**Through-coolant pull stud for BT40 tool holders**

**Who needs it and why**
- Machining shops with BT40 spindles and coolant through the tool. The stud screws into the holder's small end, the spindle's gripper pulls on it, and coolant passes through it.
- It is a wear part, bought in sets.

**Must fit** (mm; heights from the holder's end face)
- Gripper, MAS 403 with 45° pulling face: knob 15 and neck 10, both +0/−0.1; the face's outer edge at 28, the stud's end at 35. The fingers need the neck size from 13 upwards.
- Holder: counterbore 17 H7, 6 deep, mouth chamfered to 18; below it M16 × 2 to a depth of 28. The stud stops on the end face, within the standard's 23 diameter.
- Drawbar coolant tube: 60° conical tip, sealing in a mouth 6 across.
- Customers' 19 mm jaw tools, set to 60 to 80 Nm.

**Loads and duty**
- Pull up to 15 kN at every tool change, without the stud lifting off the holder.
- Proof pull 25 kN, no permanent set.
- The drawbar knocks on the stud's end to free the taper.
- Spindle speed up to 12,000 rpm.
- 6,000 spindle hours before replacement.

**Coolant**
- Oil-in-water emulsion at up to 70 bar.
- 20 l/min with no more than 10 bar lost in the stud.
- None may reach the taper.

**Environment**
- Fine chips, gripper grease, wet holders; a year on the shelf without rust.

**Business**
- 6,000 a year, in batches.
- Works cost €9 at most, packed.

**Maker**
- A medium-sized toolholding firm with milling, grinding, turning, spark erosion and press work. Outside suppliers offer forging, cold heading, casting, plating, heat treatment, moulded rubber and standard machine parts.

The designer's answer:

**What the stud has to carry**

Two loads meet in this part. The gripper pulls with up to 15 kN, and the user's torque wrench has already stretched the shank before that. With the usual factor of 0.2, 60 Nm on an M16 thread gives 60 / (0.2 × 0.016) = 18.8 kN of preload, and 80 Nm gives 25 kN. Coolant behind the stud adds 7 MPa over a 17 circle, 1.6 kN. So at the lowest torque 18.8 kN of preload faces 16.6 kN of pull, and on paper the stud stays seated, though with little to spare.

For the shank I add everything in full, although the joint really shares the pull: 25 + 15 + 1.6 = 41.6 kN. The neck sees only the gripper's 15 kN, or 25 kN at proof.

**How wide can the coolant passage be?**

The neck is fixed at 10, so every bit of bore comes out of its section. At 20 l/min a 4 mm bore runs at 26.5 m/s. Two velocity heads, for entry, friction and exit, cost about 7 bar. A 3 mm bore runs at 47 m/s and loses about 22 bar, so it fails the brief. A 5 mm bore flows better but thins the neck's wall from 3.0 to 2.5, and I want that wall for a hard skin on a tough core. I take 4.

With the neck at 9.95, the middle of its tolerance, the section is π/4 × (9.95² − 4²) = 65 mm². That gives 230 MPa at 15 kN and 383 MPa at proof.

**Keeping coolant off the taper**

Coolant will creep up the thread, so something must seal between thread and end face. A ring in the collar's underside is the first idea. The holder's mouth is chamfered to 18 and my flat seat ends at 22, which leaves 2 mm of width; a groove for a 1.5 cord takes all of it and leaves no metal to seat on. A sealing washer would shift the knob's height and soften the joint.

The counterbore is the better place. A pilot of 17 h7, 5 long, stays 1 short of its floor, centres the knob and carries a stock O-ring, 14 × 1.5, in nitrile rubber. The groove's floor is 14.6, so the ring is stretched 4%. The gap to the 17 bore is 1.2, and the slightly thinned cord is squeezed by 18%. The groove is 2 wide, and 1.77 mm² of cord fills about three quarters of it. On the stud the ring stands about 17.5 across, inside the 18 mouth, so the holder's chamfer leads it in.

The preload passes under this groove, so its floor corners get R0.5. Its section, 155 mm², is still larger than that of the thread relief.

**The shank and the seat**

The tip lies 25 below the seat, 3 short of the hole's depth, so the collar always stops the travel. A plain nose, 13 across and 2.5 long, enters the tapped hole and starts the thread square. It costs thread length: 12 mm remain at full diameter, 0.75 diameters. Taking half the cylinder at the 14.7 pitch diameter as shear area gives 277 mm², and 41.6 kN loads it to 150 MPa; proof pull and preload, 50 kN together, load it to 180. The core shears at about 0.6 × 980 = 590 MPa, so that is enough.

Above the thread a relief of 13 lies under the thread's root, so the threading tool can run out. It has R1 at both ends. Its 120 mm² is the shank's smallest loaded section: 346 MPa at 41.6 kN.

The collar's rim is 23, with a flat seat from 19 to 22. That is 97 mm², bearing 259 MPa at 80 Nm. Between pilot and seat I cut an undercut 0.3 deep and 1.5 long, which lets the grinding wheel's corner clear. It runs out into the seat at 3°, so nothing stands proud where the holder's mouth lies.

The undercut's corners get R0.8. R0.5 would fit into a length of 1, but at 115 Nm, which some users reach, I estimate its peak at 970 MPa, about the core's strength. The average stress there is 181 MPa, and what the peak adds to it falls roughly with the square root of the radius: 181 + 789 × √(0.5 / 0.8) = about 810 MPa. At 80 Nm the same sum gives about 560. R1 would touch the holder's mouth. The O-ring's groove has its middle 3.1 below the seat, which leaves 0.4 of pilot on either side of it.

For the 19 jaw I choose two opposed flats. A hexagon would fit too, at 21.9 over its corners in a 22.4 collar, but it means six faces to mill instead of two, and the cost aim decides. Two opposite flats keep the balance that one would spoil. They stop on top of the 2 mm rim. Carried down through it, they would cut the seat into two arcs, because they lie inside its 19 inner edge.

**Knob and neck**

The 45° face runs up to 14.95 across at 28 from the seat, then comes a 3 mm band and a lead-in cone at 30° to the axis that guides the knob between the fingers. R1 joins face and neck. At the collar there is room for R4, below the fingers' reach. The lowest part of the neck is 0.3 thicker, and the ground length starts 11.3 above the seat. The wheel therefore runs out before it reaches the fillet.

**Steel, and the way to make it**

The fingers slide and press on the knob at every change. Spread over the whole pulling face, 15 kN is about 170 MPa, and more under separate fingers. A through-hardened 42CrMo4 tough enough for the thread would be soft there. I use case-hardening steel 20MnCr5, with a case of 58 HRC, 0.6 deep, on a core of at least 980 MPa. The case is a fifth of the neck's wall. Thread, relief, the pilot's end and the bore are stopped off and stay tough.

At 6,000 a year in batches I turn it from 24 bar. About two thirds of the bar becomes chips, some 140 g. A forging would save part of that, but it needs dies, and neck, thread and bore would still have to be cut. The order is:

1. Turn the thread end and drill half way.
2. Grip the thread in threaded soft jaws, drill through from the other end and turn the knob. Each drilling is then some 30 deep instead of 60.
3. Mill the flats.
4. Carburise, quench and temper.
5. Black oxide and oil. It adds no measurable thickness to the thread and brings no hydrogen into hard steel, as electroplating can.
6. Grind knob, pulling face, neck, pilot and seat between centres; the rest stays black, which saves grinding time.

The 60° mouths, 6 across at both ends of the bore, serve as those centres. The upper one is also the coolant tube's seat.

**Assembly**

Crack-test, demagnetise and wash the stud, and blow the bore clear. Gauge thread, pilot and the height of the pulling face. Cover the thread with a thin sleeve, roll the oiled O-ring over it into the groove, then oil and pack.

**Check against the brief**

- Gripper, holder, tube and 19 jaw: met at nominal sizes. Knob 14.95, neck 9.95 from 11.3 upwards, pulling edge at 28, end at 35, flats 18.85 apart.
- No lifting at 15 kN: to be tested. The sum gives 18.8 against 16.6 kN at 60 Nm, but a dry thread could use up that margin.
- Proof pull 25 kN: average stress is 383 MPa in the neck, and 416 MPa in the relief with the preload from 80 Nm added in full. Permanent set at the radii is to be tested.
- Tightening at 60 to 80 Nm: I estimate a local peak of 560 MPa in the undercut at 80 Nm, still to be tested.
- Flow: about 7 bar lost against 10 allowed; to be measured.
- Sealing at 70 bar: to be tested.
- 12,000 rpm: the flats are opposed, but the thread's run-outs are not symmetrical; balance is to be tested.
- 6,000 hours, with the drawbar's knocks: to be tested.
- Fine chips, gripper grease, wet holders: nitrile rubber suits grease and emulsion; wear by chips and rust on the ground faces are to be tested.
- A year on the shelf: to be tested. The ground faces have only oil to protect them.
- 6,000 a year: batch turning suits it.
- €9: not costed. Bar stock, two flats, a stock ring and grinding only the working faces serve it.

The weak spot is over-tightening. Some users go to 115 Nm, where I estimate a peak of 810 MPa in the undercut, against a core of 980, and the holder's taper may swell. The gripper's pull takes a part of what is left. The instructions give 80 Nm as the limit. But a stud that cracks there can let go of a spinning tool, so before release test it at 115 Nm with the full pull on top.

design.py (build123d, millimetres) builds the pieces and their assembly, and ends with product, the parts list, where each made piece names the folder of its shop programs. Its other words: order: each copy with the way it comes from, and how far; part_of: the larger machine; yearly: how many are made in a year; spec: the ratings, loads, sizes and flows of such a product.

FILE: design.py
"""Hollow through-coolant pull stud for BT40 tool holders, with a 45 degree knob."""

from math import radians, tan

from build123d import *


LENGTH = 60
SEAT_Z = 25  # from the threaded tip to the collar's underside
EDGE = 0.3  # chamfer of nose and pilot, drop of the flats' chamfer, run-out of the ground neck
SHOULDER_R = 0.5  # at the roots of rim and flats
OVERRUN = 2  # of a cut, past the metal

# Thread: ISO metric M16 x 2, right-hand, into the holder; drawn at basic size and cut to 6g
THREAD_D = 16
PITCH = 2
THREAD_ANGLE = 60
THREAD_DEPTH = 0.613 * PITCH
THREAD_ROOT = PITCH / 6  # width
TURNS = 8  # with the run-outs
CORE_D = 13  # nose and relief, under the thread's root
NOSE_LENGTH = 2.5
RELIEF_LENGTH = 2.5
RELIEF_R = PITCH / 2  # DIN 76

# Pilot: MAS 403 P40T, 17 h7 in the holder's counterbore
PILOT_D = 17 - 0.01  # middle of h7
PILOT_LENGTH = 5

# Grinding undercut between pilot and seat: it clears the wheel's corner and the holder's mouth
UNDERCUT_LENGTH = 1.5
UNDERCUT_DEPTH = 0.3
UNDERCUT_R = 0.8  # carries the preload; R1 would touch the holder's mouth
UNDERCUT_ANGLE = 3  # of its run-out into the seat; DIN 509 F has 8
SEAT_D = 19  # where the flat seat begins

# Groove for an O-ring 14 x 1.5, which the counterbore squeezes by 18%
RING_CORD = 1.5
GROOVE_D = 14.6
GROOVE_WIDTH = 2
GROOVE_UNDER_SEAT = 3.1  # to its middle
GROOVE_EDGE = 0.2  # chamfer of its lips
GROOVE_R = 0.5  # at its floor, which carries the preload

# Collar: MAS 403 P40T, on the holder's small end, with flats for a 19 spanner
RIM_D = 23
RIM_HEIGHT = 2
RIM_CHAMFER = 0.5
COLLAR_D = 22.4
COLLAR_HEIGHT = 6
COLLAR_SLOPE = 10
COLLAR_R = 0.6
ACROSS_FLATS = 19 - 0.15  # middle of +0/-0.3

# Neck and knob: MAS 403 P40T type I, for the spindle's gripper
NECK_D = 10 - 0.05  # middle of +0/-0.1
ROOT_D = NECK_D + 0.3  # the neck below its ground length
ROOT_HEIGHT = 11  # from the seat to the ground length
ROOT_R = 4
KNOB_D = 15 - 0.05  # middle of +0/-0.1
PULL_HEIGHT = 28  # from the seat to the pulling face's outer edge
PULL_ANGLE = 45
PULL_R = 1
LEAD_HEIGHT = 4
LEAD_ANGLE = 30
TOP_CHAMFER = 0.5  # unground, between lead-in cone and top
TOP_R = 0.8

# Coolant passage, with a centre at each mouth
BORE_D = 4
CENTRE_D = 6
CENTRE_ANGLE = 60

THREAD_CHAMFER = (THREAD_D - CORE_D) / 2
PILOT_Z = SEAT_Z - PILOT_LENGTH
RELIEF_Z = PILOT_Z - RELIEF_LENGTH
GROOVE_Z = SEAT_Z - GROOVE_UNDER_SEAT
UNDERCUT_D = PILOT_D - 2 * UNDERCUT_DEPTH
UNDERCUT_Z = SEAT_Z - UNDERCUT_LENGTH
RIM_Z = SEAT_Z + RIM_HEIGHT
COLLAR_Z = SEAT_Z + COLLAR_HEIGHT
FLAT_X = ACROSS_FLATS / 2
FLAT_TOP_Z = COLLAR_Z - EDGE
ROOT_Z = SEAT_Z + ROOT_HEIGHT
PULL_Z = SEAT_Z + PULL_HEIGHT
LEAD_D = KNOB_D - 2 * (LEAD_HEIGHT - TOP_CHAMFER) * tan(radians(LEAD_ANGLE))

# The turned outline from tip to top, as corners: diameter, height, radius
NOSE = [(CORE_D - 2 * EDGE, 0, 0), (CORE_D, EDGE, 0), (CORE_D, NOSE_LENGTH, 0)]
THREAD = [(THREAD_D, NOSE_LENGTH + THREAD_CHAMFER, 0), (THREAD_D, RELIEF_Z - THREAD_CHAMFER, 0)]
RELIEF = [(CORE_D, RELIEF_Z, RELIEF_R), (CORE_D, PILOT_Z, RELIEF_R)]
PILOT = [(PILOT_D - 2 * EDGE, PILOT_Z, 0), (PILOT_D, PILOT_Z + EDGE, 0), (PILOT_D, UNDERCUT_Z, 0)]
UNDERCUT = [
    (UNDERCUT_D, UNDERCUT_Z + UNDERCUT_DEPTH, UNDERCUT_R),
    (UNDERCUT_D, SEAT_Z + (SEAT_D - UNDERCUT_D) / 2 * tan(radians(UNDERCUT_ANGLE)), UNDERCUT_R),
    (SEAT_D, SEAT_Z, 0),
]
RIM = [(RIM_D - 2 * RIM_CHAMFER, SEAT_Z, 0), (RIM_D, SEAT_Z + RIM_CHAMFER, 0), (RIM_D, RIM_Z - RIM_CHAMFER, 0)]
COLLAR = [
    (COLLAR_D, RIM_Z, SHOULDER_R),
    (COLLAR_D, COLLAR_Z, COLLAR_R),
    (ROOT_D, COLLAR_Z + (COLLAR_D - ROOT_D) / 2 * tan(radians(COLLAR_SLOPE)), ROOT_R),
]
NECK = [(ROOT_D, ROOT_Z, 0), (NECK_D, ROOT_Z + EDGE, 0)]
KNOB = [
    (NECK_D, PULL_Z - (KNOB_D - NECK_D) / 2 / tan(radians(PULL_ANGLE)), PULL_R),
    (KNOB_D, PULL_Z, 0),
    (KNOB_D, LENGTH - LEAD_HEIGHT, 0),
    (LEAD_D, LENGTH - TOP_CHAMFER, 0),
]
TOP = [(LEAD_D - 2 * TOP_CHAMFER, LENGTH, TOP_R)]
OUTLINE = NOSE + THREAD + RELIEF + PILOT + UNDERCUT + RIM + COLLAR + NECK + KNOB + TOP


def thread_turn():
    """One turn of the thread's groove, open a little beyond the crests."""
    root, mouth = THREAD_D / 2 - THREAD_DEPTH, THREAD_D / 2 + PITCH / 20
    narrow = THREAD_ROOT / 2
    wide = narrow + (mouth - root) * tan(radians(THREAD_ANGLE / 2))
    with BuildPart() as turn:
        with BuildLine():
            Helix(pitch=PITCH, height=PITCH, radius=root)
        with BuildSketch(Plane.XZ):
            Polygon((root, -narrow), (mouth, -wide), (mouth, wide), (root, narrow), align=None)
        sweep(is_frenet=True)
    return turn.part


def make_stud():
    turn = thread_turn()
    with BuildPart() as stud:
        # Turned body
        with BuildSketch(Plane.XZ) as section:
            Polygon((0, 0), *[(d / 2, z) for d, z, _ in OUTLINE], (0, LENGTH), align=None)
            for d, z, radius in OUTLINE:
                if radius:
                    fillet(section.vertices().sort_by_distance((d / 2, z))[0], radius)

            # Seal groove
            with Locations((PILOT_D / 2, GROOVE_Z)):
                RectangleRounded(PILOT_D - GROOVE_D, GROOVE_WIDTH, GROOVE_R, mode=Mode.SUBTRACT)
            chamfer(section.vertices().sort_by_distance((PILOT_D / 2, GROOVE_Z))[:2], GROOVE_EDGE)
        revolve(axis=Axis.Z)

        # Thread, running out into nose and relief
        with Locations(*[(0, 0, (n + 1) * PITCH) for n in range(TURNS)]):
            add(turn, mode=Mode.SUBTRACT)

        # Spanner flats, each with a rounded root and a chamfered top
        outside, above = RIM_D / 2 + OVERRUN, FLAT_TOP_Z + OVERRUN
        with BuildSketch(Plane.XZ) as flats:
            Polygon((FLAT_X, RIM_Z), (outside, RIM_Z), (outside, above), (FLAT_X - OVERRUN, above), (FLAT_X, FLAT_TOP_Z), align=None)
            fillet(flats.vertices().sort_by_distance((FLAT_X, RIM_Z))[0], SHOULDER_R)
            mirror(about=Plane.YZ)
        extrude(amount=outside, both=True, mode=Mode.SUBTRACT)

        # Coolant passage
        with Locations(Plane.XY.offset(LENGTH), -Plane.XY):
            CounterSinkHole(BORE_D / 2, CENTRE_D / 2, counter_sink_angle=CENTRE_ANGLE)
    return stud.part


def make_o_ring():
    with BuildPart() as ring:
        Torus((GROOVE_D + RING_CORD) / 2, RING_CORD / 2)
    return ring.part


if __name__ == "__main__":
    assembly = Compound(children=[
        Location() * make_stud(),  # Stud-1
        Location((0, 0, GROOVE_Z)) * make_o_ring(),  # O-ring-1
    ])

STEEL = "case-hardening steel 20MnCr5"

product = {
    "name": "BT40 hollow coolant pull stud",
    "yearly": 6000,
    "part_of": "BT40 tool holder",
    "pieces": {
        "Stud": {
            "folder": "stud", "material": STEEL,
            "finish": "blackened steel",  # knob, neck, pilot and seat are ground bright afterwards
            "threads": [{"male": True, "d": THREAD_D, "pitch": PITCH, "from": [0, 0, NOSE_LENGTH], "to": [0, 0, RELIEF_Z]}],
        },
        "O-ring": {"bought": "ORING 14x1.5", "material": "rubber NBR", "finish": "black rubber"},
    },
    # The O-ring is stretched over thread and pilot on a thin sleeve
    "order": [{"put": ["Stud-1"]}, {"put": ["O-ring-1"], "from": [0, 0, -1], "travel": SEAT_Z}],
    "spec": {
        "size": [RIM_D, RIM_D, LENGTH],
        "grams": 70,
        "mates": [["Stud-1", "BT40 pull stud"], ["Stud-1", "M16"]],
        "loads": [
            # The gripper's greatest pull: it acts all round the pulling face, against the holder's thread
            {"on": "Stud-1", "newtons": 15000, "way": [0, 0, 1], "at": [0, 0, PULL_Z]},
            {"in": "Stud-1", "bar": 70},
        ],
        # The coolant is an emulsion of oil in water
        "flows": [{"of": "water", "bar": 70, "in": [0, 0, LENGTH - 1], "out": [0, 0, 1], "bore": BORE_D}],
    },
}
